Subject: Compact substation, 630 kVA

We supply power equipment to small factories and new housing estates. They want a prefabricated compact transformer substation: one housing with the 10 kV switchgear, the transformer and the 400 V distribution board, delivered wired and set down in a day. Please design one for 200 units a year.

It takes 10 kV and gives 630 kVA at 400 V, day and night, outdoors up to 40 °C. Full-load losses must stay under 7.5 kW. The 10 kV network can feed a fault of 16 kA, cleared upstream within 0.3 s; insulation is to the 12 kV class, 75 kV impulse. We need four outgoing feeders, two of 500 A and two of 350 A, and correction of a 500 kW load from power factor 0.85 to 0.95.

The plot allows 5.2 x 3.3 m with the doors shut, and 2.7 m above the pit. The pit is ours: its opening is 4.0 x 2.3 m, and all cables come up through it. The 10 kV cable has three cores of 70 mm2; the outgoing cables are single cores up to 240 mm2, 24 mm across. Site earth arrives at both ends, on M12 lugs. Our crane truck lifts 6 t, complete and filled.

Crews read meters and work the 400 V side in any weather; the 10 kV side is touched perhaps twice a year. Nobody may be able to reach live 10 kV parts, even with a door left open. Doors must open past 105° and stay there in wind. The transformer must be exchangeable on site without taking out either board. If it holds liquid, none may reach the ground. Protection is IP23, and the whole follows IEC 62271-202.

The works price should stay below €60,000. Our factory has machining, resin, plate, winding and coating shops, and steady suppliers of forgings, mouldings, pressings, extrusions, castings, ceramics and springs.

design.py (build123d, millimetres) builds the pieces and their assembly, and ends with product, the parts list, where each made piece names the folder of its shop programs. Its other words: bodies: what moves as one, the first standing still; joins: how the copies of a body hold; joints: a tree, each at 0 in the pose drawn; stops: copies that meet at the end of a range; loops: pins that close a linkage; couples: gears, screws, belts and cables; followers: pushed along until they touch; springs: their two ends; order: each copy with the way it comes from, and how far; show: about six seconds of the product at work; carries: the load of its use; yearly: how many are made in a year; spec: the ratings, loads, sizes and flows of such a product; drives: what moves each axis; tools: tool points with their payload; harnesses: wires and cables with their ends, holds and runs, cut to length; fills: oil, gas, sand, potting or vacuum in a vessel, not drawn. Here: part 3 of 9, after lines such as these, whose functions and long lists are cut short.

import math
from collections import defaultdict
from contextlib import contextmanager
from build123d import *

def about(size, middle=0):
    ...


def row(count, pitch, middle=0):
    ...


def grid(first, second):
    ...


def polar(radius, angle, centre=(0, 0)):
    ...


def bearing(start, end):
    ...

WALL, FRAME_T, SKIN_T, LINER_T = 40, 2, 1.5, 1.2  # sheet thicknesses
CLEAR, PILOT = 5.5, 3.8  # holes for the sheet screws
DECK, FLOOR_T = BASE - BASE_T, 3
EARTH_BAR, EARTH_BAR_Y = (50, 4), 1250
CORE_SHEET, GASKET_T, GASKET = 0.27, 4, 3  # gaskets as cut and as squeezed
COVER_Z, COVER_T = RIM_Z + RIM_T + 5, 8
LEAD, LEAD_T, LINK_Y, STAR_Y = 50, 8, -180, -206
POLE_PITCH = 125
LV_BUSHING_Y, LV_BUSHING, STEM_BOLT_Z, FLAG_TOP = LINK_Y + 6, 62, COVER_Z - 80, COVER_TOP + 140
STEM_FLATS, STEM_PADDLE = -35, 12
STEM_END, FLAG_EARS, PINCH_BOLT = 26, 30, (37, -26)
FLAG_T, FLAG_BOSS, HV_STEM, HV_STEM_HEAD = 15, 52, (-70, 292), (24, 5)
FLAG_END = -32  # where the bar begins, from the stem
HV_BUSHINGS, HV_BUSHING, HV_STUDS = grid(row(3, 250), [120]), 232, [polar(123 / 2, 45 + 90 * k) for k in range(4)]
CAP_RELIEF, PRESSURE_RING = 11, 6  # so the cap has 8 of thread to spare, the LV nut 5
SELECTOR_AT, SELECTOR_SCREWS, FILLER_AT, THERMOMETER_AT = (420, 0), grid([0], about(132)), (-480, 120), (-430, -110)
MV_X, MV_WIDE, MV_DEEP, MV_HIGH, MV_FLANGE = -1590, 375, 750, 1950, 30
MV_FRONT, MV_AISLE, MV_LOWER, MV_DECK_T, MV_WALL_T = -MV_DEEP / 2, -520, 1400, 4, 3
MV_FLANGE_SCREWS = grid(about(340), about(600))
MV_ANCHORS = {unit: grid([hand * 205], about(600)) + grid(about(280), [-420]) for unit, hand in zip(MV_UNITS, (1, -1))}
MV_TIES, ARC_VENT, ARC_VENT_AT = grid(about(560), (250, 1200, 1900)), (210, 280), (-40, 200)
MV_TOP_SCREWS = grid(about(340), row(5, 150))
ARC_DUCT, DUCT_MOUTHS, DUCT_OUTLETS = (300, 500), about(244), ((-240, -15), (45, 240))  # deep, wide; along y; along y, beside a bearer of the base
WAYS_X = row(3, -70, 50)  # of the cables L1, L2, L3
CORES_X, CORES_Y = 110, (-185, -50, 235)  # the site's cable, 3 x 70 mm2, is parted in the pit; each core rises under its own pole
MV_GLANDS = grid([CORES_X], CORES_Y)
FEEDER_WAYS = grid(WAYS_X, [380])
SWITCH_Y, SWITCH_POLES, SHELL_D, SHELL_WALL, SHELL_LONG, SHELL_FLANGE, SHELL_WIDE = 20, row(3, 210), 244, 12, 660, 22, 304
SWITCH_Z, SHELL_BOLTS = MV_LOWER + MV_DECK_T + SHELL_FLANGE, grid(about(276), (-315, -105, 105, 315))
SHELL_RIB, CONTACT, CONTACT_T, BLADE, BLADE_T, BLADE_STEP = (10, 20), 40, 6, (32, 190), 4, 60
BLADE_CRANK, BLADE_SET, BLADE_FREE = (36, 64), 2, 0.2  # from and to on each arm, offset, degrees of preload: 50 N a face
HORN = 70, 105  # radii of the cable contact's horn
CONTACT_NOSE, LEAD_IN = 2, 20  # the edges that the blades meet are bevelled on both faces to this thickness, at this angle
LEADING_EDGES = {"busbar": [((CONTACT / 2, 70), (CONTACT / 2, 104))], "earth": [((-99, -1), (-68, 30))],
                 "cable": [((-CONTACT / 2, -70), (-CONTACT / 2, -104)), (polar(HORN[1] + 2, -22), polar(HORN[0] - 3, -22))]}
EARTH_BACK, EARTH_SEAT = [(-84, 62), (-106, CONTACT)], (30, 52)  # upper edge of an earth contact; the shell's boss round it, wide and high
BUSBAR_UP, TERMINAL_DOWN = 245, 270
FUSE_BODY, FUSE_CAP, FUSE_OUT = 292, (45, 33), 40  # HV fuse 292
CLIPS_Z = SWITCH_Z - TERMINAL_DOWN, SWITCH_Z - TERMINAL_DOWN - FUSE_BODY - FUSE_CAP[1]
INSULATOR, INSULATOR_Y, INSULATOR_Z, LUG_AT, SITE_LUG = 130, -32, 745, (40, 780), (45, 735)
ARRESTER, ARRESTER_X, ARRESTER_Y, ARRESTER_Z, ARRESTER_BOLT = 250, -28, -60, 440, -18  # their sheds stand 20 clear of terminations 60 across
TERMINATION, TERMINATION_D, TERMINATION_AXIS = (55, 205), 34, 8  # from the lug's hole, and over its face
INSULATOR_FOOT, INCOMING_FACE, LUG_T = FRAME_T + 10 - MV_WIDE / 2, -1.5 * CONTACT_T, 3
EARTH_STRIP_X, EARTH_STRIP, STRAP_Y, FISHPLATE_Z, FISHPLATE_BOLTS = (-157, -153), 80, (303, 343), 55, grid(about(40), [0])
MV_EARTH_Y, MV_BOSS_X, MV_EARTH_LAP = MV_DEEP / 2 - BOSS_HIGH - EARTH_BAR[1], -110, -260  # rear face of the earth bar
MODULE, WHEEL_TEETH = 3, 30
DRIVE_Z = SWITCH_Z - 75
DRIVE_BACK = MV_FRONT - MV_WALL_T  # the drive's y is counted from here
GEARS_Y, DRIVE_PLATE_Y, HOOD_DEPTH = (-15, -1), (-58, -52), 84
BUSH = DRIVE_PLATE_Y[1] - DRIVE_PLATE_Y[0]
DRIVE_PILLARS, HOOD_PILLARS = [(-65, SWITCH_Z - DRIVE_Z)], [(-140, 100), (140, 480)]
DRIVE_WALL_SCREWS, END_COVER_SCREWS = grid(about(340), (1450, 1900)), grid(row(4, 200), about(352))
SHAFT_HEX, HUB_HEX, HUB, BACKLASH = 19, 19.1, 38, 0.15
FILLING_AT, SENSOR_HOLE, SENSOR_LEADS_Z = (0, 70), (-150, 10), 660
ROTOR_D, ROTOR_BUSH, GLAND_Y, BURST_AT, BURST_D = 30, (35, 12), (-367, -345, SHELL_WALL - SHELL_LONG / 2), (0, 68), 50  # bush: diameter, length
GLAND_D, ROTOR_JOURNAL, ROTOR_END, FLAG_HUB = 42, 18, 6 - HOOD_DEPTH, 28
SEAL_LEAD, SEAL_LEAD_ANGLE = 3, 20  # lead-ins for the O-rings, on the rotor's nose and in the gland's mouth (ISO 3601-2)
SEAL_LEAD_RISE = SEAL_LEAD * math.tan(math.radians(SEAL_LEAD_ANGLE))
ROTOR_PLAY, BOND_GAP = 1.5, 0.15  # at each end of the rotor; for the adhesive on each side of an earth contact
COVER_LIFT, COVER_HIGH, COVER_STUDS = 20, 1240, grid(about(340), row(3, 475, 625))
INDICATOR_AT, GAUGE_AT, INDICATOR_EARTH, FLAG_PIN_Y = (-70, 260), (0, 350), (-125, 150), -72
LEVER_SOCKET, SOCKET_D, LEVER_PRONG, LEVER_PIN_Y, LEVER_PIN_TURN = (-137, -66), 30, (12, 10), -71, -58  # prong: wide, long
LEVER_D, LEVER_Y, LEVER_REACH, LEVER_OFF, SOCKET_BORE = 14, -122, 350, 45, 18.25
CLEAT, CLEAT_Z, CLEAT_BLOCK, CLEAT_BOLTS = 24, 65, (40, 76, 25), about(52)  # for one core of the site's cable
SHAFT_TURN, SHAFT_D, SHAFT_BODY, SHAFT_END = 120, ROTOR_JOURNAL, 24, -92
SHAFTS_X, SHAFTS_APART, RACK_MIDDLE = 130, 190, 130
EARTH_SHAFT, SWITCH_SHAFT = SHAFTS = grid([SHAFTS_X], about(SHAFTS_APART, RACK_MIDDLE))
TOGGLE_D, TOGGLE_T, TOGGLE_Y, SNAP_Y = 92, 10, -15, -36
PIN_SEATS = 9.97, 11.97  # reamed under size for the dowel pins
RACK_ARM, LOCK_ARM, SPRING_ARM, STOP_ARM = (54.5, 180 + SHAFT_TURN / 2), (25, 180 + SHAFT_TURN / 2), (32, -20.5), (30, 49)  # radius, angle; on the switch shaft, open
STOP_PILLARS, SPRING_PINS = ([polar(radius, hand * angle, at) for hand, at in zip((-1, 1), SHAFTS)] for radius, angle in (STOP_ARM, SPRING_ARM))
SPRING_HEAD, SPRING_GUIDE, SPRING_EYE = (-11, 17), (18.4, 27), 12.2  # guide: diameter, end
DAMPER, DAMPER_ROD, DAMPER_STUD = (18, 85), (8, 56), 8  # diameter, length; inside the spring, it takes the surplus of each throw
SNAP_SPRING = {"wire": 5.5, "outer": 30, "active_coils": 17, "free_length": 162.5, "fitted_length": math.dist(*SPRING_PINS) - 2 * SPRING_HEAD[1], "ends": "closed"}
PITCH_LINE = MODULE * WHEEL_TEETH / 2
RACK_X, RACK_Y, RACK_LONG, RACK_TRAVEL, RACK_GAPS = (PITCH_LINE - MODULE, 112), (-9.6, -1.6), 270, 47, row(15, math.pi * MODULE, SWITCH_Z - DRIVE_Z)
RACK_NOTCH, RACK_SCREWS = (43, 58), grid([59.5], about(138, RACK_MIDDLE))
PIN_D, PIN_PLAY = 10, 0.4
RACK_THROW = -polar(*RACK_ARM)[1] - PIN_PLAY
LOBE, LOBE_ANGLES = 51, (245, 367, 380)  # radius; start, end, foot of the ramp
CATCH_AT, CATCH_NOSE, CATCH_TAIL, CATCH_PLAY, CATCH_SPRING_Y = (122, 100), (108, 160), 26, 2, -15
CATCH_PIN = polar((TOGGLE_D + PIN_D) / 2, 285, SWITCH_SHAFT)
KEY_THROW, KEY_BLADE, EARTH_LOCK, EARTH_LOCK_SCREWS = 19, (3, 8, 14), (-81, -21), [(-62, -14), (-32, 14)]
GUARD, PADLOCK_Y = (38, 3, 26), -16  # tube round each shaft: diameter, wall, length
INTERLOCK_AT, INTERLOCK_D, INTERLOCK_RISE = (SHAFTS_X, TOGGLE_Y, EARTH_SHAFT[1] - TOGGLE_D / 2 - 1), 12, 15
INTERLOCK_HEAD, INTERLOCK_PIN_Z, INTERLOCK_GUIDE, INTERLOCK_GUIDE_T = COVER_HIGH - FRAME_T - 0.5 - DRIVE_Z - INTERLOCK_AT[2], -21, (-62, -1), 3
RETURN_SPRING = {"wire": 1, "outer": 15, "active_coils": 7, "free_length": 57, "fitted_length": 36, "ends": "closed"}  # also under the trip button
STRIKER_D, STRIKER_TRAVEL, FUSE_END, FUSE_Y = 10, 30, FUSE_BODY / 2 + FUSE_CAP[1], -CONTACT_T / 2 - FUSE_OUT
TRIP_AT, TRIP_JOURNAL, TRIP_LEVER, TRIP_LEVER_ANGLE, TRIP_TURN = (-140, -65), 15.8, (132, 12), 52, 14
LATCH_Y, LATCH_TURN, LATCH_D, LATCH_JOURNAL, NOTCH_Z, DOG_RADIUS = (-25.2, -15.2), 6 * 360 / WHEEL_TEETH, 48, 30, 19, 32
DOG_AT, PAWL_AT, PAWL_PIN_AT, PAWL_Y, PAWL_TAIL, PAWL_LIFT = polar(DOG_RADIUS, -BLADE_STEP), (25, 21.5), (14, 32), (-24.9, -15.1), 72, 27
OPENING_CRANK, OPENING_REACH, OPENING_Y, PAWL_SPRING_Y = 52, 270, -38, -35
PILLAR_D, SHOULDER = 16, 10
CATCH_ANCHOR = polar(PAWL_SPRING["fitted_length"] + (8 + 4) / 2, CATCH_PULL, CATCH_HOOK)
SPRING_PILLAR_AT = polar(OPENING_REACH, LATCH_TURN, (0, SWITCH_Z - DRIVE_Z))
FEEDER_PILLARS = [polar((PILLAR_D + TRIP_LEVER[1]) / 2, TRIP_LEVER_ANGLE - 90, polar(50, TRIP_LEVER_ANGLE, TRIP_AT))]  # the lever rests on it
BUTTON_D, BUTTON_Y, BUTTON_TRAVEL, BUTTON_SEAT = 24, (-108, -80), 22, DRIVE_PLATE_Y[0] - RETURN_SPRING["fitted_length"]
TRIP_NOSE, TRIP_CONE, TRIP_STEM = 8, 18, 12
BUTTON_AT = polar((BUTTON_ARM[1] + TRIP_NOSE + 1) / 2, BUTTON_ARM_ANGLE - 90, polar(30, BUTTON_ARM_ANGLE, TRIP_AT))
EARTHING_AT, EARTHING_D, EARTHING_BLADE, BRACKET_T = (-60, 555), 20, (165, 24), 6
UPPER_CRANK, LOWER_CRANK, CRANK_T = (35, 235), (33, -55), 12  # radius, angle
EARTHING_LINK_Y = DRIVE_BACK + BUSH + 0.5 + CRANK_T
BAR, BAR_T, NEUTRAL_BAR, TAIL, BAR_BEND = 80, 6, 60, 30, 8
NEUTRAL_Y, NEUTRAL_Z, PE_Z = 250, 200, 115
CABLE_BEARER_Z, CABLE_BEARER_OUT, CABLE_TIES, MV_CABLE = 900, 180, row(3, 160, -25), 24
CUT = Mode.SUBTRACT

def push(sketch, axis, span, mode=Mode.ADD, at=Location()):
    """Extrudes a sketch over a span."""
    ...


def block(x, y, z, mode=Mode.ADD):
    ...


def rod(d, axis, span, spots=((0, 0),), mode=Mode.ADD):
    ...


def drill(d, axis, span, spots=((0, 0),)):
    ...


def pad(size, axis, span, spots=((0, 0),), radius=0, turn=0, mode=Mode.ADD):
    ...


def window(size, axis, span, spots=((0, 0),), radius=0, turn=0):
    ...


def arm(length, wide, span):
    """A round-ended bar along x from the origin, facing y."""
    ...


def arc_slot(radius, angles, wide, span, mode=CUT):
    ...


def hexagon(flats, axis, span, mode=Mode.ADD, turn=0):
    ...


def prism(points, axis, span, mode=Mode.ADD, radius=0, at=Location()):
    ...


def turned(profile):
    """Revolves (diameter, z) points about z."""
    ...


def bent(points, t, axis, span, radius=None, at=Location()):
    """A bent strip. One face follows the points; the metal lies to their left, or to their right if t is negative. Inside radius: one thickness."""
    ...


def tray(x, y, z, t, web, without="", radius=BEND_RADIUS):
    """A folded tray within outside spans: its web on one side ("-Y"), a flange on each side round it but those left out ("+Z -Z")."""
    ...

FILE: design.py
def make_lv_bushing_foot():
    with BuildPart() as p:
        turned([(32, -25), (66, -25), (80, -14), (80, 0), (32, 0)])
    return p.part


def ring_gasket(bore, outside):
    """On a stem or the HV bushing's spigot, its bore is 3 % under size."""
    with BuildPart() as p:
        turned([(bore, 0), (outside, 0), (outside, GASKET_T), (bore, GASKET_T)])
    return p.part


def make_lv_bushing_gasket():
    return ring_gasket(56, 88)


def make_hv_bushing_gasket():
    return ring_gasket(68, 108)


def make_selector_gasket():
    return ring_gasket(106, 117)


def make_lv_stem_seal():
    return ring_gasket(29, 52)


def make_hv_stem_seal():
    return ring_gasket(11.6, 46)


def make_lv_stem():
    """M30 x 2, with a plain end for the flag; z = 0 under the cover."""
    with BuildPart() as p:
        low, top = STEM_BOLT_Z - COVER_Z - LEAD / 2, FLAG_TOP - COVER_Z - 2
        turned([(0, low), (LEAD, low), (LEAD, -25), (30, -25), *grid((30, STEM_END), [top - FLAG_BOSS]), (STEM_END, top - 1.5), (STEM_END - 3, top), (0, top)])
        window((LEAD, LEAD), "Z", (low, STEM_FLATS), grid([0], about(LEAD + STEM_PADDLE)))
        drill(12, "Y", about(STEM_PADDLE), [(0, STEM_BOLT_Z - COVER_Z)])
    return p.part


def make_pressure_ring():
    """Between the nut and the stem's seal."""
    with BuildPart() as p:
        turned([(30.4, 0), (56, 0), (56, PRESSURE_RING), (30.4, PRESSURE_RING)])
    return p.part


def flag_body(stock, bore):
    with BuildPart() as p:
        prism([(-27, 0), (-40, FLAG_END), (-40, FLAG_END - BAR), (40, FLAG_END - BAR), (40, FLAG_END), (27, 0)], "Z", (-FLAG_T, stock))
        fillet(p.edges().filter_by(Axis.Z).group_by(Axis.Y)[0], 6)
        rod(58, "Z", (-FLAG_T, stock))
        rod(50, "Z", (-FLAG_BOSS, -FLAG_T))
        fillet(p.edges().filter_by(GeomType.CIRCLE).group_by(Axis.Z)[1].filter_by(lambda edge: edge.is_closed), 2)
        block(about(FLAG_EARS), (0, PINCH_BOLT[0] + 13), (-FLAG_BOSS, stock))
        fillet(p.edges().filter_by(Axis.Z).filter_by(lambda edge: abs(abs(edge.center().X) - FLAG_EARS / 2) < 0.01 and edge.center().Y > PINCH_BOLT[0]), 3)
        block(about(8), (0, POLE_PITCH), (-FLAG_BOSS, stock), CUT)
        drill(bore, "Z", (-FLAG_BOSS, stock))
    return p.part


def make_lv_flag():
    """Slit: it slides down on the stem, and a bolt pinches it at any heading."""
    with BuildPart() as p:
        add(flag_body(0, STEM_END))
        drill(11, "X", about(FLAG_EARS), [PINCH_BOLT])
        drill(12, "Z", (-FLAG_T, 0), lap(0, FLAG_END - BAR / 2))
    return p.part


def make_hv_bushing():
    """Three sheds, 370 of creepage."""
    with BuildPart() as p:
        sheds = [spot for z in (85, 135, 185) for spot in ((76, z), (136, z - 6), (140, z - 2), (136, z + 3), (76, z + 22))]
        turned([(26, -45), (14, -55), *grid((14, 56), HV_STEM[:1]), (70, -20), (70, GASKET), (110, GASKET), (110, 26), (80, 26), *sheds, *grid((64, 26), [HV_BUSHING - GASKET])])  # bushing 24/250
    return p.part


def make_bushing_clamp():
    with BuildPart() as p:
        turned([(84, 0), (150, 0), (150, 6), (84, 6)])
        block(about(160), (-80, 1), (0, 6), CUT)
        drill(11, "Z", (0, 6), HV_STUDS[:2])
    return p.part


def make_bushing_stud():
    with BuildPart() as p:
        rod(10, "Z", (-50, 0))
    return p.part


def make_hv_stem():
    with BuildPart() as p:
        rod(12, "Z", HV_STEM)  # stud M12
        rod(HV_STEM_HEAD[0], "Z", (HV_STEM[0] - HV_STEM_HEAD[1], HV_STEM[0]))
    return p.part


def hv_cap_body():
    with BuildPart() as p:
        turned([(12, 0), (48, 0), (48, 10), (38, 16), (12, 16)])
        hexagon(30, "Z", (16, 24))
        drill(12, "Z", (0, 24))
    return p.part


def make_hv_cap():
    with BuildPart() as p:
        add(hv_cap_body())
        drill(12.5, "Z", (0, CAP_RELIEF))
    return p.part


def make_tap_selector():
    with BuildPart() as p:
        turned([(0, -120), (100, -120), (100, GASKET), (118, GASKET), (118, 0), (150, 0), (150, 10), (60, 10), (60, 30), (20.2, 30), (20.2, 0), (0, 0)])
        drill(11, "Z", (0, 10), SELECTOR_SCREWS)
    return p.part


def make_tap_knob():
    with BuildPart() as p:
        turned([(0, 0.2), (20, 0.2), (20, 30), (64, 30), (64, 44), (0, 44)])
        pad((80, 16), "Z", (44, 66), radius=8)
    return p.part


# ======== MV cubicles ========
def make_mv_lower_side():
    with BuildPart() as p:
        tray((MV_WIDE / 2 - MV_FLANGE, MV_WIDE / 2), about(MV_DEEP), (FLOOR_T, MV_LOWER), FRAME_T, "+X")
        drill(9, "Z", (MV_LOWER - FRAME_T, MV_LOWER), MV_FLANGE_SCREWS)
        window((8.4, COVER_LIFT + 8), "Y", about(MV_DEEP), [(x, z + COVER_LIFT / 2) for x, z in COVER_STUDS], 4.2)
        drill(15, "Y", about(MV_DEEP), [(x, z + COVER_LIFT - 3.5) for x, z in COVER_STUDS])
        drill(9, "X", (0, MV_WIDE), MV_TIES)
        window((10, 64), "X", (0, MV_WIDE), grid(about(2 * MV_EARTH_Y - EARTH_BAR[1]), [PE_Z]), 5)
    return p.part


def make_mv_upper_side():
    with BuildPart() as p:
        low = MV_LOWER + MV_DECK_T
        tray((MV_WIDE / 2 - MV_FLANGE, MV_WIDE / 2), about(MV_DEEP), (low, MV_HIGH - FRAME_T), FRAME_T, "+X")
        drill(6.6, "Z", (low, low + FRAME_T), MV_FLANGE_SCREWS)
        drill(PILOT, "Z", (SWITCH_Z, MV_HIGH), MV_TOP_SCREWS)
        drill(PILOT, "Y", about(MV_DEEP), DRIVE_WALL_SCREWS)
        drill(9, "Y", (-MV_DEEP / 2, 0), [(CATCH_ANCHOR[0], DRIVE_Z + CATCH_ANCHOR[1])])
        window((MV_DEEP - 40, 320), "X", (0, MV_WIDE), [(0, SWITCH_Z + BUSBAR_UP)], 30)
        drill(9, "X", (0, MV_WIDE), MV_TIES)
        drill(PILOT, "X", (0, MV_WIDE), [(y, z + SWITCH_Z + BUSBAR_UP) for y, z in END_COVER_SCREWS])
    return p.part


def make_busbar_end_cover():
    with BuildPart() as p:
        pad((MV_DEEP - 10, 380), "X", about(FRAME_T), radius=5)
        drill(CLEAR, "X", about(FRAME_T), END_COVER_SCREWS)
    return p.part


def mv_bottom(unit, hand):
    """Its ledges, in front and on the free side, are screwed to the floor."""
    with BuildPart() as p:
        pad((MV_WIDE + 34, MV_DEEP + 60), "Z", (0, FLOOR_T), [(hand * 18, -30)], 2)
        drill(6.6, "Z", (0, FLOOR_T), MV_ANCHORS[unit])
        window(ARC_VENT, "Z", (0, FLOOR_T), [ARC_VENT_AT], 10)
        if unit == "incoming":
            drill(32.3, "Z", (0, FLOOR_T), MV_GLANDS)  # gland hole M32
    return p.part


def make_mv_gland_plate():
    return mv_bottom("incoming", 1)


def make_mv_bottom_plate():
    return mv_bottom("feeder", -1)


def mv_back(ways=()):
    with BuildPart() as p:
        block(about(MV_WIDE - 4), (0, FRAME_T), (0, MV_LOWER))
        if ways:
            drill(56, "Y", (0, FRAME_T), ways)
            drill(TRIP_JOURNAL + 0.3, "Y", (0, FRAME_T), [(TRIP_AT[0], DRIVE_Z + TRIP_AT[1])])
    return p.part


def make_incoming_back():
    return mv_back()


def make_feeder_back():
    return mv_back(FEEDER_WAYS)


def make_mv_upper_back():
    with BuildPart() as p:
        block(about(MV_WIDE - 4), (0, FRAME_T), (0, MV_HIGH - MV_LOWER - MV_DECK_T))
    return p.part


def make_mv_top_plate():
    with BuildPart() as p:
        block(about(MV_WIDE - 4), about(MV_DEEP), (0, FRAME_T))
        drill(CLEAR, "Z", (0, FRAME_T), MV_TOP_SCREWS)
    return p.part


def make_arc_duct_plate():
    """Closes the free side of the incoming cubicle."""
    with BuildPart() as p:
        block((0, FRAME_T), about(MV_DEEP - 10), (FLOOR_T, MV_HIGH))
        window(ARC_VENT, "X", (0, FRAME_T), grid(DUCT_MOUTHS, [SWITCH_Z + BUSBAR_UP]), 10)
        drill(9, "X", (0, FRAME_T), MV_TIES)
    return p.part


def make_arc_duct():
    """Leads the gas of an arc in the switch and busbar rooms down through the floor, into the cable pit."""
    with BuildPart() as p:
        tray((FRAME_T, ARC_DUCT[0]), about(ARC_DUCT[1]), (0, MV_HIGH - 70), FRAME_T, "+X", without="-Z")
        block((0, 36), about(ARC_DUCT[1]), (0, FLOOR_T), CUT)
    return p.part


def make_relief_flap():
    """Welded along one edge only; an arc's pressure folds it open along the slots."""
    with BuildPart() as p:
        pad([size + 30 for size in ARC_VENT], "Z", (-1, 0), radius=3)
        window((36, 2), "Z", (-1, 0), grid(row(5, 46), [5 - ARC_VENT[1] / 2]), 1)
    return p.part


def make_switch_deck():
    with BuildPart() as p:
        thick = 0, MV_DECK_T
        block(about(MV_WIDE - 4), about(MV_DEEP), thick)
        window((SHELL_D + 2, SHELL_LONG + 2), "Z", thick, [(0, SWITCH_Y)], 2)
        drill(8, "Z", thick, [(x, y + SWITCH_Y) for x, y in SHELL_BOLTS])
        drill(6, "Z", thick, MV_FLANGE_SCREWS)
        window((6, 48), "Z", thick, [(sum(EARTH_STRIP_X) / 2, sum(STRAP_Y) / 2)], 3)
    return p.part


def switch_shell(upper):
    """Half of the gas-tight shell, with a bushing for each pole."""
    with BuildPart() as p:
        rod(SHELL_D, "Y", about(SHELL_LONG))
        block(about(SHELL_D), about(SHELL_LONG), (-SHELL_D, 0), CUT)
        pad((SHELL_WIDE, SHELL_LONG + 30), "Z", (0, SHELL_FLANGE), radius=12)
        if upper:
            pad(EARTH_SEAT, "X", (-SHELL_WIDE / 2, 0), grid(SWITCH_POLES, [EARTH_SEAT[1] / 2]))
        poles = grid([0], SWITCH_POLES)
        rod(76, "Z", (60, 205), poles)
        for z in (150, 180):
            rod(116, "Z", about(10, z), poles)
        drill(SHELL_D - 2 * SHELL_WALL - 2 * SHELL_RIB[1], "Y", about(SHELL_LONG - 2 * SHELL_WALL))
        near, far = about(SHELL_RIB[0], SWITCH_POLES[2] / 2)
        for span in ((SHELL_WALL - SHELL_LONG / 2, -far), (-near, near), (far, SHELL_LONG / 2 - SHELL_WALL)):  # ribs part the poles
            drill(SHELL_D - 2 * SHELL_WALL, "Y", span)
        drill(ROTOR_BUSH[0] + 0.1, "Y", (-SHELL_LONG, SHELL_LONG / 2 + 4))
        window((CONTACT, CONTACT_T), "Z", (0, 205), poles)
        drill(9, "Z", (0, SHELL_FLANGE), SHELL_BOLTS)
        if upper:
            slot = [(-SHELL_D, -CONTACT), (EARTH_BACK[0][0], -CONTACT), *EARTH_BACK, (-SHELL_D, CONTACT)]
            for y in SWITCH_POLES:
                prism(slot, "Y", about(CONTACT_T + 2 * BOND_GAP, y), CUT, 4)
            drill(14, "Y", (-SHELL_LONG, 0), [FILLING_AT])
            drill(BURST_D, "Y", (SHELL_LONG / 2 - SHELL_WALL, SHELL_LONG), [BURST_AT])
    return p.part


def make_upper_switch_shell():
    return switch_shell(True)


def make_lower_switch_shell():
    return switch_shell(False)


def make_filling_valve():
    with BuildPart() as p:
        turned([(6, -SHELL_WALL), (14, -SHELL_WALL), (14, 0), (20, 0), (20, 22), (0, 22), (0, 10), (6, 10)])
        hexagon(22, "Z", (14, 26))
    return p.part


def make_bursting_disc():
    """Blows to the rear, into the busbar room and its arc duct."""
    with BuildPart() as p:
        turned([(42, -SHELL_WALL), (BURST_D, -SHELL_WALL), (BURST_D, 0), (60, 0), (60, 6), (42, 6), (42, 1), (0, 1), (0, 0), (42, 0)])
    return p.part


def make_rotor_gland():
    """Bonded between the shells, which it locates. It bears the rotor, and its unbroken bore takes two O-rings from outside."""
    d, long = ROTOR_BUSH
    with BuildPart() as p:
        rod(GLAND_D, "Y", GLAND_Y[:2])
        rod(d, "Y", GLAND_Y[1:])
        drill(ROTOR_D + 0.15, "Y", GLAND_Y[::2])
        drill(d - 0.05, "Y", (GLAND_Y[0], GLAND_Y[0] + long + 8))
        front = p.faces().sort_by(Axis.Y)[0]
        chamfer(front.inner_wires()[0].edges(), SEAL_LEAD_RISE, SEAL_LEAD, reference=front)
    return p.part


def make_rotor_bush():
    """One shuts the O-rings in; one bears the rotor's rear end."""
    with BuildPart() as p:
        rod(ROTOR_BUSH[0], "Y", (0, ROTOR_BUSH[1]))
        drill(ROTOR_D + 0.15, "Y", (0, ROTOR_BUSH[1]))
    return p.part


def busbar_contact_blank():
    with BuildPart() as p:
        pad((CONTACT, BUSBAR_UP + 22 - 72), "Y", about(CONTACT_T), [(0, (BUSBAR_UP + 22 + 72) / 2)], 10)
        drill(11, "Y", about(CONTACT_T), [(0, BUSBAR_UP)])
    return p.part


def cable_contact_blank():
    """Its horn meets the blade in the earthed position."""
    with BuildPart() as p:
        half, foot = CONTACT / 2, -TERMINAL_DOWN - 16
        horn = [polar(HORN[1], angle) for angle in (-60, -42, -22)] + [polar(HORN[0], angle) for angle in (-22, -50)]
        prism([(-half, -72), (-half, foot), (half, foot), (half, -103), *horn, (half, -66)], "Y", about(CONTACT_T), radius=4)
        drill(11, "Y", about(CONTACT_T), [(0, -TERMINAL_DOWN)])
    return p.part


def earth_contact_blank():
    with BuildPart() as p:
        prism([(-153, 0), (-98, 0), (-70, 28), (-60, 48), *EARTH_BACK, (-153, CONTACT)], "Y", about(CONTACT_T))
        fillet([edge for edge in p.edges().filter_by(Axis.Y) if edge.center().X > -SHELL_D / 2], 4)
    return p.part


def bevelled(blank, edges):
    """The metal lies to the left of each edge."""
    with BuildPart() as p:
        add(blank)
        for (start, end), side in grid(edges, (1, -1)):
            ramp = [(side * (CONTACT_NOSE / 2 + reach * math.tan(math.radians(LEAD_IN))), reach) for reach in (-1, 8)]
            prism([*ramp, (side * CONTACT_T, -1)][::-side], "X", (-0.5, math.dist(start, end) + 0.5), CUT, at=Pos(start[0], 0, start[1]) * Rot(0, -bearing(start, end), 0))
    return p.part


def make_busbar_contact():
    return bevelled(busbar_contact_blank(), LEADING_EDGES["busbar"])


def make_cable_contact():
    return bevelled(cable_contact_blank(), LEADING_EDGES["cable"])


def make_earth_contact():
    return bevelled(earth_contact_blank(), LEADING_EDGES["earth"])


def make_switch_earth_strip():
    end = STRAP_Y[0] - SWITCH_Y
    with BuildPart() as p:
        block(EARTH_STRIP_X, (SWITCH_POLES[0] - 20, end - 2), (0, EARTH_STRIP))
        drill(11, "X", EARTH_STRIP_X, [(end + FISHPLATE_BOLTS[0][0], FISHPLATE_Z)])
    return p.part


def make_earth_fishplate():
    thick = EARTH_STRIP_X[1], EARTH_STRIP_X[1] + EARTH_BAR[1]
    with BuildPart() as p:
        block(thick, about(76), about(40))
        drill(11, "X", thick, FISHPLATE_BOLTS)
    return p.part


def make_switch_earth_strap():
    """From the switch's earth contacts down through the deck to the earth bar."""
    x, back, bend = EARTH_STRIP_X[0], MV_EARTH_Y + EARTH_BAR[1], PE_Z + 60
    with BuildPart() as p:
        bent([(x, STRAP_Y[0]), (x, back), (MV_BOSS_X + 25, back)], -EARTH_BAR[1], "Z", about(EARTH_BAR[0], bend), 6)
        block(EARTH_STRIP_X, STRAP_Y, (bend, SWITCH_Z + EARTH_STRIP))
        block(about(EARTH_BAR[0], MV_BOSS_X), (MV_EARTH_Y, back), (PE_Z - EARTH_BAR[0] / 2, bend))
        drill(13.5, "Y", (MV_EARTH_Y, back), [(MV_BOSS_X, PE_Z)])
        drill(11, "X", EARTH_STRIP_X, [(sum(STRAP_Y) / 2, SWITCH_Z + FISHPLATE_Z)])
    return p.part


def make_mv_earth_bar():
    """The last hole takes the screens of the site's cable."""
    return straight_bar((MV_EARTH_LAP - 25, MV_WIDE), EARTH_BAR, grid((MV_EARTH_LAP, MV_BOSS_X, MV_WIDE + MV_BOSS_X), [0]), [*WAYS_X, MV_WIDE - 25])


def make_mv_earth_tie():
    return straight_bar((-EARTH_BAR_Y - 25, MV_EARTH_LAP + 25), EARTH_BAR, grid((MV_EARTH_LAP, -EARTH_BAR_Y), [0]))


def make_switch_rotor():
    """It floats in the shell, and its blades centre it on the contacts. The O-rings go on greased, over its tapered nose."""
    with BuildPart() as p:
        rod(56, "Y", about(SHELL_LONG - 2 * (SHELL_WALL + ROTOR_PLAY)))
        nose, tail, r = GLAND_Y[0] - ROTOR_PLAY - SEAL_LEAD, SHELL_LONG / 2 + ROTOR_PLAY, ROTOR_D / 2
        with BuildSketch() as journal:
            Polygon((0, nose), (r - SEAL_LEAD_RISE, nose), (r, nose + SEAL_LEAD), (r, tail), (0, tail), align=None)
            fillet([corner for corner in journal.vertices() if corner.X > 0 > corner.Y], 1)
        revolve(journal.sketch, Axis.Y)
        for y in about(SWITCH_POLES[2]):
            rod(100, "Y", about(10, y))
        window((BLADE[0], BLADE_T), "Z", about(60), [(0, y) for pole in SWITCH_POLES for y in about(CONTACT_T + BLADE_T + 2 * BLADE_SET, pole)])
        hexagon(SHAFT_HEX, "Y", (-SHELL_LONG, -295), CUT)
    return p.part


def make_rotor_seal():
    with BuildPart() as p:
        Torus(16.5, 1.5)
    return p.part

def make_switch_blade():
    """y = 0 on the contact. Its arms are cranked toward its twin, further than the contact lets them stand."""
    with BuildPart() as p:
        half = [(BLADE_SET, BLADE_CRANK[0]), (0, BLADE_CRANK[1]), (0, BLADE[1] / 2)]
        bent([(y, -z) for y, z in half[::-1]] + half, -BLADE_T, "X", about(BLADE[0]), BAR_BEND)
        fillet(p.edges().filter_by(Axis.Y).filter_by(lambda edge: abs(edge.center().Z) > BLADE[1] / 2 - 1), 12)
    return p.part


def make_rotor_shaft():
    with BuildPart() as p:
        hexagon(SHAFT_HEX, "Y", (GEARS_Y[0], SWITCH_Y - 295 - DRIVE_BACK))
        rod(ROTOR_JOURNAL, "Y", (ROTOR_END, GEARS_Y[0]))
        drill(4, "Z", about(ROTOR_JOURNAL), [(0, FLAG_PIN_Y)])
    return p.part


def make_operating_shaft():
    """The lever's prongs take its cross pin."""
    with BuildPart() as p:
        rod(SHAFT_BODY, "Y", (DRIVE_PLATE_Y[1] + 0.3, -0.3))
        rod(SHAFT_D, "Y", (SHAFT_END, BUSH + 1))
        drill(5, "Z", about(SHAFT_BODY), [(0, LEVER_PIN_Y)])
    return p.part


def make_feeder_shaft():
    """The feeder's earth shaft goes on through the wall to the earthing switch's crank. Only when earthed does the hole in its nose face the lock's bolt."""
    back = EARTHING_LINK_Y - DRIVE_BACK
    with BuildPart() as p:
        add(make_operating_shaft())
        rod(SHAFT_D, "Y", (0, back))
        with Locations(Pos(0, back - CRANK_T / 2, 0) * Rot(0, LEVER_PIN_TURN - UPPER_CRANK[1], 0)):
            Cylinder(5 / 2, SHAFT_BODY, mode=CUT)
        rod(SHAFT_D, "Y", (PADLOCK_Y - HOOD_DEPTH - 9, SHAFT_END))
        with Locations(Pos(0, PADLOCK_Y - HOOD_DEPTH, 0) * Rot(0, 90 + LEVER_PIN_TURN + SHAFT_TURN, 0)):
            Cylinder(9 / 2, SHAFT_BODY, mode=CUT)
    return p.part


def plain_bush(shaft):
    with BuildPart() as p:
        rod(shaft + 4, "Y", (0, BUSH))
        drill(shaft + 0.05, "Y", (0, BUSH))
    return p.part


def make_shaft_bush():
    return plain_bush(SHAFT_D)


def gear(teeth, first_tooth, latched=False):
    """Involute teeth, 20 degrees."""
    pitch = MODULE * teeth / 2
    base, root, tip = pitch * math.cos(math.radians(20)), pitch - 1.25 * MODULE, pitch + MODULE

    def half_tooth(r):
        angles = [math.acos(min(base / radius, 1)) for radius in (pitch, r)]
        return math.degrees((math.pi * MODULE / 2 - BACKLASH) / (2 * pitch) + math.tan(angles[0]) - angles[0] - math.tan(angles[1]) + angles[1])

    edges, flank = [], (base, pitch, tip)
    for middle in [first_tooth + k * 360 / teeth for k in range(teeth)]:
        rising, falling = ([polar(r, middle + side * half_tooth(r)) for r in (root, *flank)] for side in (-1, 1))
        edges += [edge for side in (rising, falling) for edge in (Edge.make_line(*side[:2]), Edge.make_three_point_arc(*side[1:]))]
        edges += [Edge.make_line(rising[-1], falling[-1]), Edge.make_line(falling[0], polar(root, middle + 360 / teeth - half_tooth(root)))]
    with BuildPart() as p:
        push(Face(Wire(edges)), "Y", GEARS_Y)
        rod(HUB, "Y", (GEARS_Y[1], -0.1))
        if latched:
            drill(LATCH_JOURNAL, "Y", (GEARS_Y[0], 0))
            drill(8, "Y", GEARS_Y, [DOG_AT])
            drill(6, "Y", GEARS_Y, [PAWL_AT])
        else:
            hexagon(HUB_HEX, "Y", (GEARS_Y[0], 0), CUT)
    return p.part


def make_rotor_wheel():
    return gear(WHEEL_TEETH, -90 + 180 / WHEEL_TEETH)


def make_wheel_spacer():
    with BuildPart() as p:
        rod(26, "Y", (DRIVE_PLATE_Y[1] + 6, GEARS_Y[0]))
        rod(22, "Y", (DRIVE_PLATE_Y[1] + 0.5, GEARS_Y[0]))
        drill(ROTOR_JOURNAL + 0.25, "Y", (DRIVE_PLATE_Y[1], 0))
    return p.part


def make_toggle_crank():
    """Turned over on the earth shaft. The slot ends its travel on a pillar; the notch takes the interlock bolt; the lobe lifts the rack's catch."""
    thick, notch = about(TOGGLE_T), 90 + SHAFT_TURN
    with BuildPart() as p:
        rod(TOGGLE_D, "Y", thick)
        with BuildSketch() as lobe:
            with BuildLine():
                start, end, foot = LOBE_ANGLES
                CenterArc((0, 0), LOBE, start, end - start)
                Polyline(polar(LOBE, end), polar(TOGGLE_D / 2 - 0.5, foot), (0, 0), polar(LOBE, start))
            make_face()
        push(lobe.sketch, "Y", thick)
        pad((RACK_ARM[0] + 20, 20), "Y", thick, [polar(RACK_ARM[0] / 2, RACK_ARM[1])], 10, RACK_ARM[1])
        arc_slot(STOP_ARM[0], (STOP_ARM[1] + 1, STOP_ARM[1] + SHAFT_TURN - 1), PILLAR_D + 1.1, thick)
        window((2 * INTERLOCK_RISE + 2, INTERLOCK_D + 1), "Y", thick, [polar(TOGGLE_D / 2, notch)], 1, notch)
        drill(SHAFT_BODY, "Y", thick)
        for d, place in ((PIN_SEATS[0], RACK_ARM), (PIN_SEATS[0], LOCK_ARM), (PIN_SEATS[1], SPRING_ARM)):
            drill(d, "Y", thick, [polar(*place)])
    return p.part


def rack_plate():
    with BuildPart() as p:
        pad((RACK_X[1] - RACK_X[0], RACK_LONG), "Y", RACK_Y, [(sum(RACK_X) / 2, RACK_MIDDLE)], 2)
        (low, high), edge = about(RACK_NOTCH[1], EARTH_SHAFT[1] - polar(*RACK_ARM)[1] / 2), RACK_X[1]
        floor, seat = edge - RACK_NOTCH[0], polar(RACK_ARM[0] + PIN_D / 2 + PIN_PLAY, -RACK_ARM[1], EARTH_SHAFT)
        notch = [(edge + 5, low), (floor, low), (floor, high), (floor + PIN_D, high), *[polar(reach, -RACK_ARM[1] - 90, seat) for reach in (-6, 22)]]
        for hand in (1, -1):
            prism([(x, RACK_MIDDLE + hand * (z - RACK_MIDDLE)) for x, z in notch[::-hand]], "Y", RACK_Y, CUT, 3)
        x, z = CATCH_NOSE[0] - 1, CATCH_NOSE[1] + CATCH_PLAY - RACK_THROW
        prism([(x, z), (x, z - 6), (x + 7, z - 19), (x + 7, z + 1)], "Y", RACK_Y, CUT, 0.5)
        window((8.2, 2 * RACK_TRAVEL + 9), "Y", RACK_Y, RACK_SCREWS, 4.1)
    return p.part


def make_drive_rack():
    """At open it is stopped both ways by the cranks' pins, on faces square to their arms: it cannot turn a crank that is at rest."""
    half, lean = (math.pi * MODULE / 2 + BACKLASH) / 2, math.tan(math.radians(20))
    flank = [(PITCH_LINE + deep * MODULE, half - deep * MODULE * lean) for deep in (-1, 1.25)]
    with BuildPart() as p:
        add(rack_plate())
        for middle in RACK_GAPS:
            prism([(x, middle - z) for x, z in flank] + [(x, middle + z) for x, z in flank[::-1]], "Y", RACK_Y, CUT)
    return p.part


def catch_body():
    with BuildPart() as p:
        (x, z), (nose, top), (pin_x, pin_z) = CATCH_AT, CATCH_NOSE, CATCH_PIN
        prism([(x - 8, z), (x + 8, z), (pin_x + 4, pin_z - 3), (pin_x - 3, pin_z + 4), (nose + 7, top + 1), (nose, top), (nose, top - 3), (x - 8, top - 18)], "Y", RACK_Y, radius=0.5)
        pad((CATCH_TAIL + 12, 12), "Y", RACK_Y, [(x + CATCH_TAIL / 2, z)], 6)
        rod(18, "Y", RACK_Y, [CATCH_AT, CATCH_PIN])
        fillet(p.edges().filter_by(Axis.Y).filter_by(Edge.is_interior), 1.5)
        rod(PIN_D, "Y", (TOGGLE_Y - 3, RACK_Y[0]), [CATCH_PIN])
        fillet(p.edges(Select.LAST).filter_by(GeomType.CIRCLE).sort_by(Axis.Y)[-1], 0.6)
    return p.part


def make_rack_catch():
    """Drawn in the rack's notch; the rack's 490 N draw it in. Its stud rides on the switch's crank."""
    with BuildPart() as p:
        add(catch_body())
        drill(8, "Y", RACK_Y, [CATCH_AT])
        drill(4, "Y", RACK_Y, [(CATCH_AT[0] + CATCH_TAIL, CATCH_AT[1])])
    return p.part


def make_spring_eye():
    """z = 0 on its crank pin. One is screwed on each end of the damper."""
    with BuildPart() as p:
        rod(SNAP_SPRING["outer"], "Z", SPRING_HEAD)
        d, end = SPRING_GUIDE
        rod(d, "Z", (0, end))
        drill(5, "Z", (end - 14, end))
        drill(6, "Z", (end - 10, end))
        drill(SPRING_EYE, "Y", about(SNAP_SPRING["outer"]))
    return p.part


def make_damper_case():
    with BuildPart() as p:
        d, long = DAMPER
        turned([(0, -DAMPER_STUD), (6, -DAMPER_STUD), (6, 0), (d, 0), (d, long), (0, long)])
        drill(DAMPER_ROD[0] + 0.1, "Z", (long - 52, long))
    return p.part


def make_damper_rod():
    with BuildPart() as p:
        d, long = DAMPER_ROD
        turned([(0, -DAMPER_STUD), (6, -DAMPER_STUD), (6, 0), (d, 0), (d, long), (0, long)])
    return p.part


def make_socket_guard():
    """A padlock through it keeps the lever off the shaft."""
    d, wall, long = GUARD
    with BuildPart() as p:
        rod(d, "Y", (-long, 0))
        drill(d - 2 * wall, "Y", (-long, 0))
        drill(9, "X", about(d), [(PADLOCK_Y, 0)])
    return p.part


def make_earth_lock():
    """x = 0 on the earth shaft, y = 0 on the hood. Its key goes in from the side, under the lever's sweep."""
    with BuildPart() as p:
        block(EARTH_LOCK, (-GUARD[2], 0), about(44))
        rod(20, "X", (EARTH_LOCK[0] - 12, EARTH_LOCK[0]), [(PADLOCK_Y + 1, 0)])
        window(KEY_BLADE[:2], "X", (EARTH_LOCK[0] - 12, EARTH_LOCK[0] - 12 + KEY_BLADE[2]), [(PADLOCK_Y + 1, 0)])
        drill(8.2, "X", (EARTH_LOCK[0] + 10, 0), [(PADLOCK_Y, 0)])
        drill(12.2, "X", (-55 - KEY_THROW, -50), [(PADLOCK_Y, 0)])
        drill(CLEAR, "Y", (-4, 0), EARTH_LOCK_SCREWS)
        drill(11, "Y", (-GUARD[2], -4), EARTH_LOCK_SCREWS)
    return p.part


def make_earth_lock_bolt():
    with BuildPart() as p:
        rod(8, "X", (-50, 0), [(PADLOCK_Y, 0)])
        rod(12, "X", (-55, -50), [(PADLOCK_Y, 0)])
    return p.part


def make_interlock_bolt():
    """The shoulder screw in its foot stands in the slot of the cover's top flange."""
    with BuildPart() as p:
        foot = INTERLOCK_HEAD + SHOULDER
        rod(INTERLOCK_D, "Z", (foot, 0))
        drill(5, "Z", (foot, foot + 16))
        drill(6, "Z", (foot, foot + 13))
        drill(4, "X", about(INTERLOCK_D), [(0, INTERLOCK_PIN_Z)])
    return p.part


def make_interlock_guide():
    low, high = INTERLOCK_GUIDE
    with BuildPart() as p:
        bent([(-12, low), (-TOGGLE_Y, low), (-TOGGLE_Y, high), (-12, high)], INTERLOCK_GUIDE_T, "X", about(24))
        drill(INTERLOCK_D + 0.5, "Z", INTERLOCK_GUIDE)
    return p.part


def make_return_spring():
    return coil_spring(RETURN_SPRING)


def coil_spring(sizes):
    with BuildPart() as p:
        rod(sizes["outer"], "Z", (0, sizes["fitted_length"]))
        drill(sizes["outer"] - 2 * sizes["wire"], "Z", (0, sizes["fitted_length"]))
    return p.part


def make_snap_spring():
    """Shot peened. 1080 N at rest, 1760 N at dead centre: 26 J a throw."""
    return coil_spring(SNAP_SPRING)


def pillar(length, groove=None):
    with BuildPart() as p:
        rod(PILLAR_D, "Z", (0, length))
        if groove:
            drill(PILLAR_D, "Z", about(4, groove))
            rod(PILLAR_D - 3, "Z", about(4, groove))
        drill(5, "Z", (length - 16, length))
        drill(6, "Z", (length - 12, length))
    return p.part


def make_drive_pillar():
    return pillar(-DRIVE_PLATE_Y[1])


def make_spring_pillar():
    """The opening spring hooks into its groove."""
    return pillar(-DRIVE_PLATE_Y[1], -OPENING_Y)


def make_hood_pillar():
    return pillar(HOOD_DEPTH - SKIN_T)


def drive_wall(trip):
    """z = 0 at DRIVE_Z, here and on plate and hood."""
    with BuildPart() as p:
        thick = 0, MV_WALL_T
        block(about(MV_WIDE - 4), thick, (COVER_HIGH - 5 - DRIVE_Z, MV_HIGH - DRIVE_Z))
        drill(SHAFT_D + 4, "Y", thick, SHAFTS)
        drill(6.1, "Y", thick, RACK_SCREWS)
        drill(24, "Y", thick, [(0, SWITCH_Z - DRIVE_Z)])
        drill(14, "Y", thick, [SENSOR_HOLE, GAUGE_AT])
        drill(CLEAR, "Y", thick, [(x, z - DRIVE_Z) for x, z in DRIVE_WALL_SCREWS])
        if trip:
            drill(TRIP_JOURNAL + 0.2, "Y", thick, [TRIP_AT])
            drill(TRIP_CONE + 0.4, "Y", thick, [BUTTON_AT])
            drill(6.1, "Y", thick, [CATCH_AT])
            drill(8, "Y", thick, [CATCH_ANCHOR])
    return p.part


def make_drive_wall():
    return drive_wall(trip=False)


def make_feeder_drive_wall():
    return drive_wall(trip=True)


def drive_plate(outline, pillars, trip=False):
    with BuildPart() as p:
        prism(outline, "Y", DRIVE_PLATE_Y, radius=10)
        drill(SHAFT_D + 4, "Y", DRIVE_PLATE_Y, [*SHAFTS, (0, SWITCH_Z - DRIVE_Z)])
        drill(6.6, "Y", DRIVE_PLATE_Y, pillars + STOP_PILLARS)
        if trip:
            drill(TRIP_STEM + 0.4, "Y", DRIVE_PLATE_Y, [BUTTON_AT])
    return p.part


def make_drive_plate():
    return drive_plate([(-85, 45), (90, -10), (178, -10), (178, 270), (90, 270), (-85, 105)], DRIVE_PILLARS)


def make_feeder_drive_plate():
    return drive_plate([(-125, -80), (-90, -80), (90, -10), (178, -10), (178, 270), (105, 352), (62, 352), (-125, -25)], [*FEEDER_PILLARS, SPRING_PILLAR_AT], trip=True)


def make_position_indicator():
    """Pinned to the rotor's shaft, so that its rib stands as the blades do."""
    with BuildPart() as p:
        rod(48, "Y", (3 - HOOD_DEPTH, 7 - HOOD_DEPTH))
        rod(FLAG_HUB, "Y", (7 - HOOD_DEPTH, 18 - HOOD_DEPTH))
        pad((6, 44), "Y", (1 - HOOD_DEPTH, 3 - HOOD_DEPTH))
        drill(ROTOR_JOURNAL, "Y", (ROTOR_END, 0))
        drill(4, "Z", about(FLAG_HUB), [(0, FLAG_PIN_Y)])
    return p.part


def drive_hood(trip):
    with BuildPart() as p:
        face, low = (-HOOD_DEPTH, SKIN_T - HOOD_DEPTH), COVER_HIGH + COVER_LIFT + 3 - DRIVE_Z
        tray(about(MV_WIDE - 6), (-HOOD_DEPTH, 0), (low, MV_HIGH - DRIVE_Z), SKIN_T, "-Y")
        drill(SOCKET_D + 2, "Y", face, SHAFTS)
        drill(52, "Y", face, [(0, SWITCH_Z - DRIVE_Z)])
        drill(6.6, "Y", face, HOOD_PILLARS)
        window((92, 45), "Y", face, [INDICATOR_AT])
        window((45, 45), "Y", face, [GAUGE_AT])  # cutout 45, for a gauge of 48
        window((INTERLOCK_D + 4, 46), "Z", (low, low + SKIN_T), [(SHAFTS_X, 0)])
        if trip:
            drill(BUTTON_D + 2, "Y", face, [BUTTON_AT])
            drill(PILOT, "Y", face, [(SHAFTS_X + x, EARTH_SHAFT[1] + z) for x, z in EARTH_LOCK_SCREWS])
    return p.part


def make_drive_hood():
    return drive_hood(trip=False)


def make_feeder_drive_hood():
    return drive_hood(trip=True)


def make_voltage_indicator():
    return panel_instrument(96, 48)


def make_gas_gauge():
    return panel_instrument(48, 48)


def make_lever_socket():
    """Between its two prongs the shaft can run 66 degrees ahead, so the hand cannot slow a throw."""
    wide, long = LEVER_PRONG
    with BuildPart() as p:
        rod(SOCKET_D, "Y", LEVER_SOCKET)
        drill(SOCKET_BORE, "Y", LEVER_SOCKET)
        window((SOCKET_D, SOCKET_D), "Y", (LEVER_SOCKET[1] - long, LEVER_SOCKET[1]), grid(about(SOCKET_D + wide), [0]))
        drill(LEVER_D, "Z", about(SOCKET_D), [(0, LEVER_Y)])
    return p.part


def make_lever_bar():
    """110 N at its end charges the spring."""
    with BuildPart() as p:
        rod(LEVER_D, "Z", (-LEVER_REACH, 20))
    return p.part


def make_cable_cover():
    with BuildPart() as p:
        tray(about(MV_WIDE - 6), (-25, -0.5), (10, COVER_HIGH), FRAME_T, "-Y")
        window((120, 200), "Y", (-25, -20), [(0, 950)], 10)
        window((9, 9 - 2 * TOGGLE_Y), "Z", (COVER_HIGH - FRAME_T, COVER_HIGH), [(SHAFTS_X, 0)], 4.5)
    return p.part


def make_cover_window():
    with BuildPart() as p:
        pad((150, 230), "Y", (0, 5), radius=10)
    return p.part


def make_cover_stud():
    with BuildPart() as p:
        turned([(0, 0), (16, 0), (16, 25.7), (8, 25.7), (8, 28.3), (14, 28.3), (14, 31), (11, 33), (0, 33)])
    return p.part


def make_insulator_rail():
    with BuildPart() as p:
        block(about(50), about(520), (0, 10))
        drill(12, "Z", (0, 10), grid([0], SWITCH_POLES))
    return p.part


def ribbed_post(high, core, shed, sheds):
    with BuildPart() as p:
        ribs = [spot for z in row(sheds, (high - 30) / sheds, high / 2) for spot in ((core, z - 6), (shed, z - 2), (shed, z + 1), (core, z + 7))]
        turned([(0, -9), (12, -9), (12, 0), (core, 0), *ribs, (core, high), (10, high), (10, high - 25), (0, high - 25)])
    return p.part


def make_post_insulator():
    return ribbed_post(INSULATOR, 56, 76, 4)


def make_surge_arrester():
    return ribbed_post(ARRESTER, 50, 92, 6)


def make_cable_terminal():
    with BuildPart() as p:
        face = INSULATOR_FOOT + INSULATOR
        bent([(face, INSULATOR_Y - 18), (face, CONTACT_T / 2), (LUG_AT[0] + 18, CONTACT_T / 2)], -CONTACT_T, "Z", (-17, CLIPS_Z[1] + 16 - INSULATOR_Z), 8)
        drill(11, "X", (face, face + CONTACT_T), [(INSULATOR_Y, 0)])
        drill(11, "Y", about(CONTACT_T), [(0, CLIPS_Z[1] - INSULATOR_Z)])
        drill(13.5, "Y", about(CONTACT_T), [(LUG_AT[0], LUG_AT[1] - INSULATOR_Z)])  # lug M12
    return p.part


def make_incoming_terminal():
    """Takes the site's cable behind and the arrester's link in front, and reaches up in front of the switch's contact."""
    with BuildPart() as p:
        face, top, lugs = INSULATOR_FOOT + INSULATOR, CLIPS_Z[0] - INSULATOR_Z, SITE_LUG[1] - INSULATOR_Z
        thick = INCOMING_FACE, INCOMING_FACE + CONTACT_T
        bent([(face, INSULATOR_Y - 18), (face, thick[1]), (SITE_LUG[0] + 18, thick[1])], -CONTACT_T, "Z", (lugs - 20, 20), BAR_BEND)
        fillet(p.edges().filter_by(Axis.Y).group_by(Axis.X)[-1] + p.edges().filter_by(Axis.X).group_by(Axis.Y)[0], 10)
        pad((CONTACT, top + CONTACT), "Y", thick, [(0, top / 2)], CONTACT / 2)
        drill(11, "X", (face, face + CONTACT_T), [(INSULATOR_Y, 0)])
        drill(11, "Y", thick, [(0, top)])
        drill(11, "Y", thick, grid((ARRESTER_BOLT, SITE_LUG[0]), [lugs]))  # lug M10
    return p.part


def make_arrester_link():
    with BuildPart() as p:
        high = SITE_LUG[1] - ARRESTER_Z - ARRESTER
        bent([(ARRESTER_Y, 0), (INCOMING_FACE, 0), (INCOMING_FACE, high + 15)], 3, "X", about(25, ARRESTER_BOLT))
        pad((42, 30), "Z", (0, 3), [((ARRESTER_X + ARRESTER_BOLT) / 2, ARRESTER_Y)], 8)
        drill(11, "Z", (0, 3), [(ARRESTER_X, ARRESTER_Y)])
        drill(11, "Y", about(20, INCOMING_FACE), [(ARRESTER_BOLT, high)])
    return p.part


def make_arrester_bracket():
    with BuildPart() as p:
        bent([(-20, -40), (-20, 0), (20, 0)], -4, "X", (FRAME_T - MV_WIDE / 2, ARRESTER_X + 25))
    return p.part


def make_cable_termination():
    """Lug and silicone body with its stress cone, along y; the screen's tail leaves at the far end."""
    axis = [(0, TERMINATION_AXIS)]
    with BuildPart() as p:
        pad((22, 36), "Z", (0, LUG_T), [(0, 5)], 6)
        rod(12.5, "Y", (16, TERMINATION[0]), axis)
        rod(TERMINATION_D, "Y", TERMINATION, axis)
        for y in row(3, 25, 110):
            rod(52, "Y", about(4, y), axis)
        drill(13, "Z", (0, LUG_T))  # lug M12
    return p.part


def make_mv_busbar():
    with BuildPart() as p:
        pad((CONTACT, MV_WIDE + CONTACT), "Y", (-CONTACT_T, 0), radius=CONTACT / 2)
        window((11, 16), "Y", (-CONTACT_T, 0), grid([0], about(MV_WIDE)), 5.5)
    return p.part


def make_fuse_clip():
    """HV clips 292; y = 0 on the fuse's axis."""
    with BuildPart() as p:
        high = about(30)
        block(about(30), (0, FUSE_OUT), high)
        rod(FUSE_CAP[0] + 3, "Z", high)
        block(about(27), (0, FUSE_OUT - 3), high, CUT)
        drill(FUSE_CAP[0], "Z", high)
        block(about(60), (-30, -9), high, CUT)
        drill(11, "Y", (0, FUSE_OUT))
    return p.part


def make_hv_fuse():
    with BuildPart() as p:
        rod(FUSE_CAP[0], "Z", about(2 * FUSE_END))
        rod(68, "Z", about(FUSE_BODY))
        drill(STRIKER_D + 0.2, "Z", (FUSE_END - 20, FUSE_END))
        drill(STRIKER_D + 4.2, "Z", (FUSE_END - 25 - STRIKER_TRAVEL, FUSE_END - 20))
    return p.part


def make_fuse_striker():
    """Its spring drives it out of the upper cap when the element melts."""
    with BuildPart() as p:
        low = FUSE_END - 25 - STRIKER_TRAVEL
        rod(STRIKER_D, "Z", (low, FUSE_END))
        fillet(p.edges().sort_by(Axis.Z)[-1], 4)
        rod(STRIKER_D + 4, "Z", (low, low + 5))
    return p.part


def make_cleat_bracket():
    """x = 0 beside the incoming cores."""
    with BuildPart() as p:
        side, ends = MV_WIDE / 2 - FRAME_T - CORES_X - CLEAT / 2, (CORES_Y[0] - 60, CORES_Y[-1] + 60)
        bent([(side, ends[0]), *grid([0], ends), (side, ends[1])], -BRACKET_T, "Z", about(40), BAR_BEND)
        drill(8, "X", (0, BRACKET_T), [(y + off, 0) for y, off in grid(CORES_Y, CLEAT_BOLTS)])
    return p.part


def make_cable_cleat():
    """Insulating, so that no steel rings a single core."""
    with BuildPart() as p:
        deep, wide, high = CLEAT_BLOCK
        block((-deep, 0), about(wide), about(high))
        window((2 * CLEAT - 2, CLEAT), "Z", about(high), radius=CLEAT / 2)
        drill(9, "X", (-deep, 0), grid(CLEAT_BOLTS, [0]))
    return p.part


def grommet(hole, cable, sheet):
    with BuildPart() as p:
        turned([(cable, -5), (hole + 5, -5), (hole + 5, 0), (hole, 0), (hole, sheet), (hole + 10, sheet), (hole + 10, sheet + 3), (cable + 6, 18), (cable, 18)])
    return p.part


def make_cable_bearer():
    """Holds the transformer's cables off its fins."""
    with BuildPart() as p:
        bent([(-300, 0), (-260, 0), (-260, -CABLE_BEARER_OUT), (260, -CABLE_BEARER_OUT), (260, 0), (300, 0)], -4, "Z", about(30))
        window((5, 14), "Y", (-CABLE_BEARER_OUT - 4, -CABLE_BEARER_OUT), [(x, 0) for tie in CABLE_TIES for x in about(18, tie)], 2.5)
    return p.part


def make_entry_grommet():
    return grommet(32.3, 0, FLOOR_T)


def make_cable_grommet():
    return grommet(40.3, 25, SKIN_T)


# ======== Fuse trip: wheel, hub and pawl are drawn with the latch face upright ========
def make_latch_wheel():
    """Turns on the hub. Its pawl drives the rotor toward closed, its pin toward earth."""
    return gear(WHEEL_TEETH, -90 + 180 / WHEEL_TEETH, latched=True)


def latch_hub_body(stock):
    with BuildPart() as p:
        rest = math.sqrt((LATCH_D / 2) ** 2 - NOTCH_Z ** 2)
        rod(LATCH_D, "Y", LATCH_Y)
        arc_slot(DOG_RADIUS, (-BLADE_STEP, 0), 20, LATCH_Y, Mode.ADD)
        arm(OPENING_CRANK, 20, LATCH_Y)
        arc_slot(DOG_RADIUS, (-BLADE_STEP, 0), 8.4, LATCH_Y)
        prism([(0, NOTCH_Z - 4), (rest - 5, NOTCH_Z - 4), (rest + 5, NOTCH_Z + 4), (0, LATCH_D)], "Y", LATCH_Y, CUT, 2)
        rod(LATCH_JOURNAL - 0.05 + 2 * stock, "Y", (LATCH_Y[1], -0.1))
    return p.part


def make_latch_hub():
    """Fast on the rotor's shaft. After a trip, the end of its slot stops it on the wheel's pin."""
    with BuildPart() as p:
        add(latch_hub_body(0))
        drill(8, "Y", LATCH_Y, [(OPENING_CRANK, 0)])
        hexagon(HUB_HEX, "Y", (LATCH_Y[0], 0), CUT, -LATCH_TURN)
    return p.part
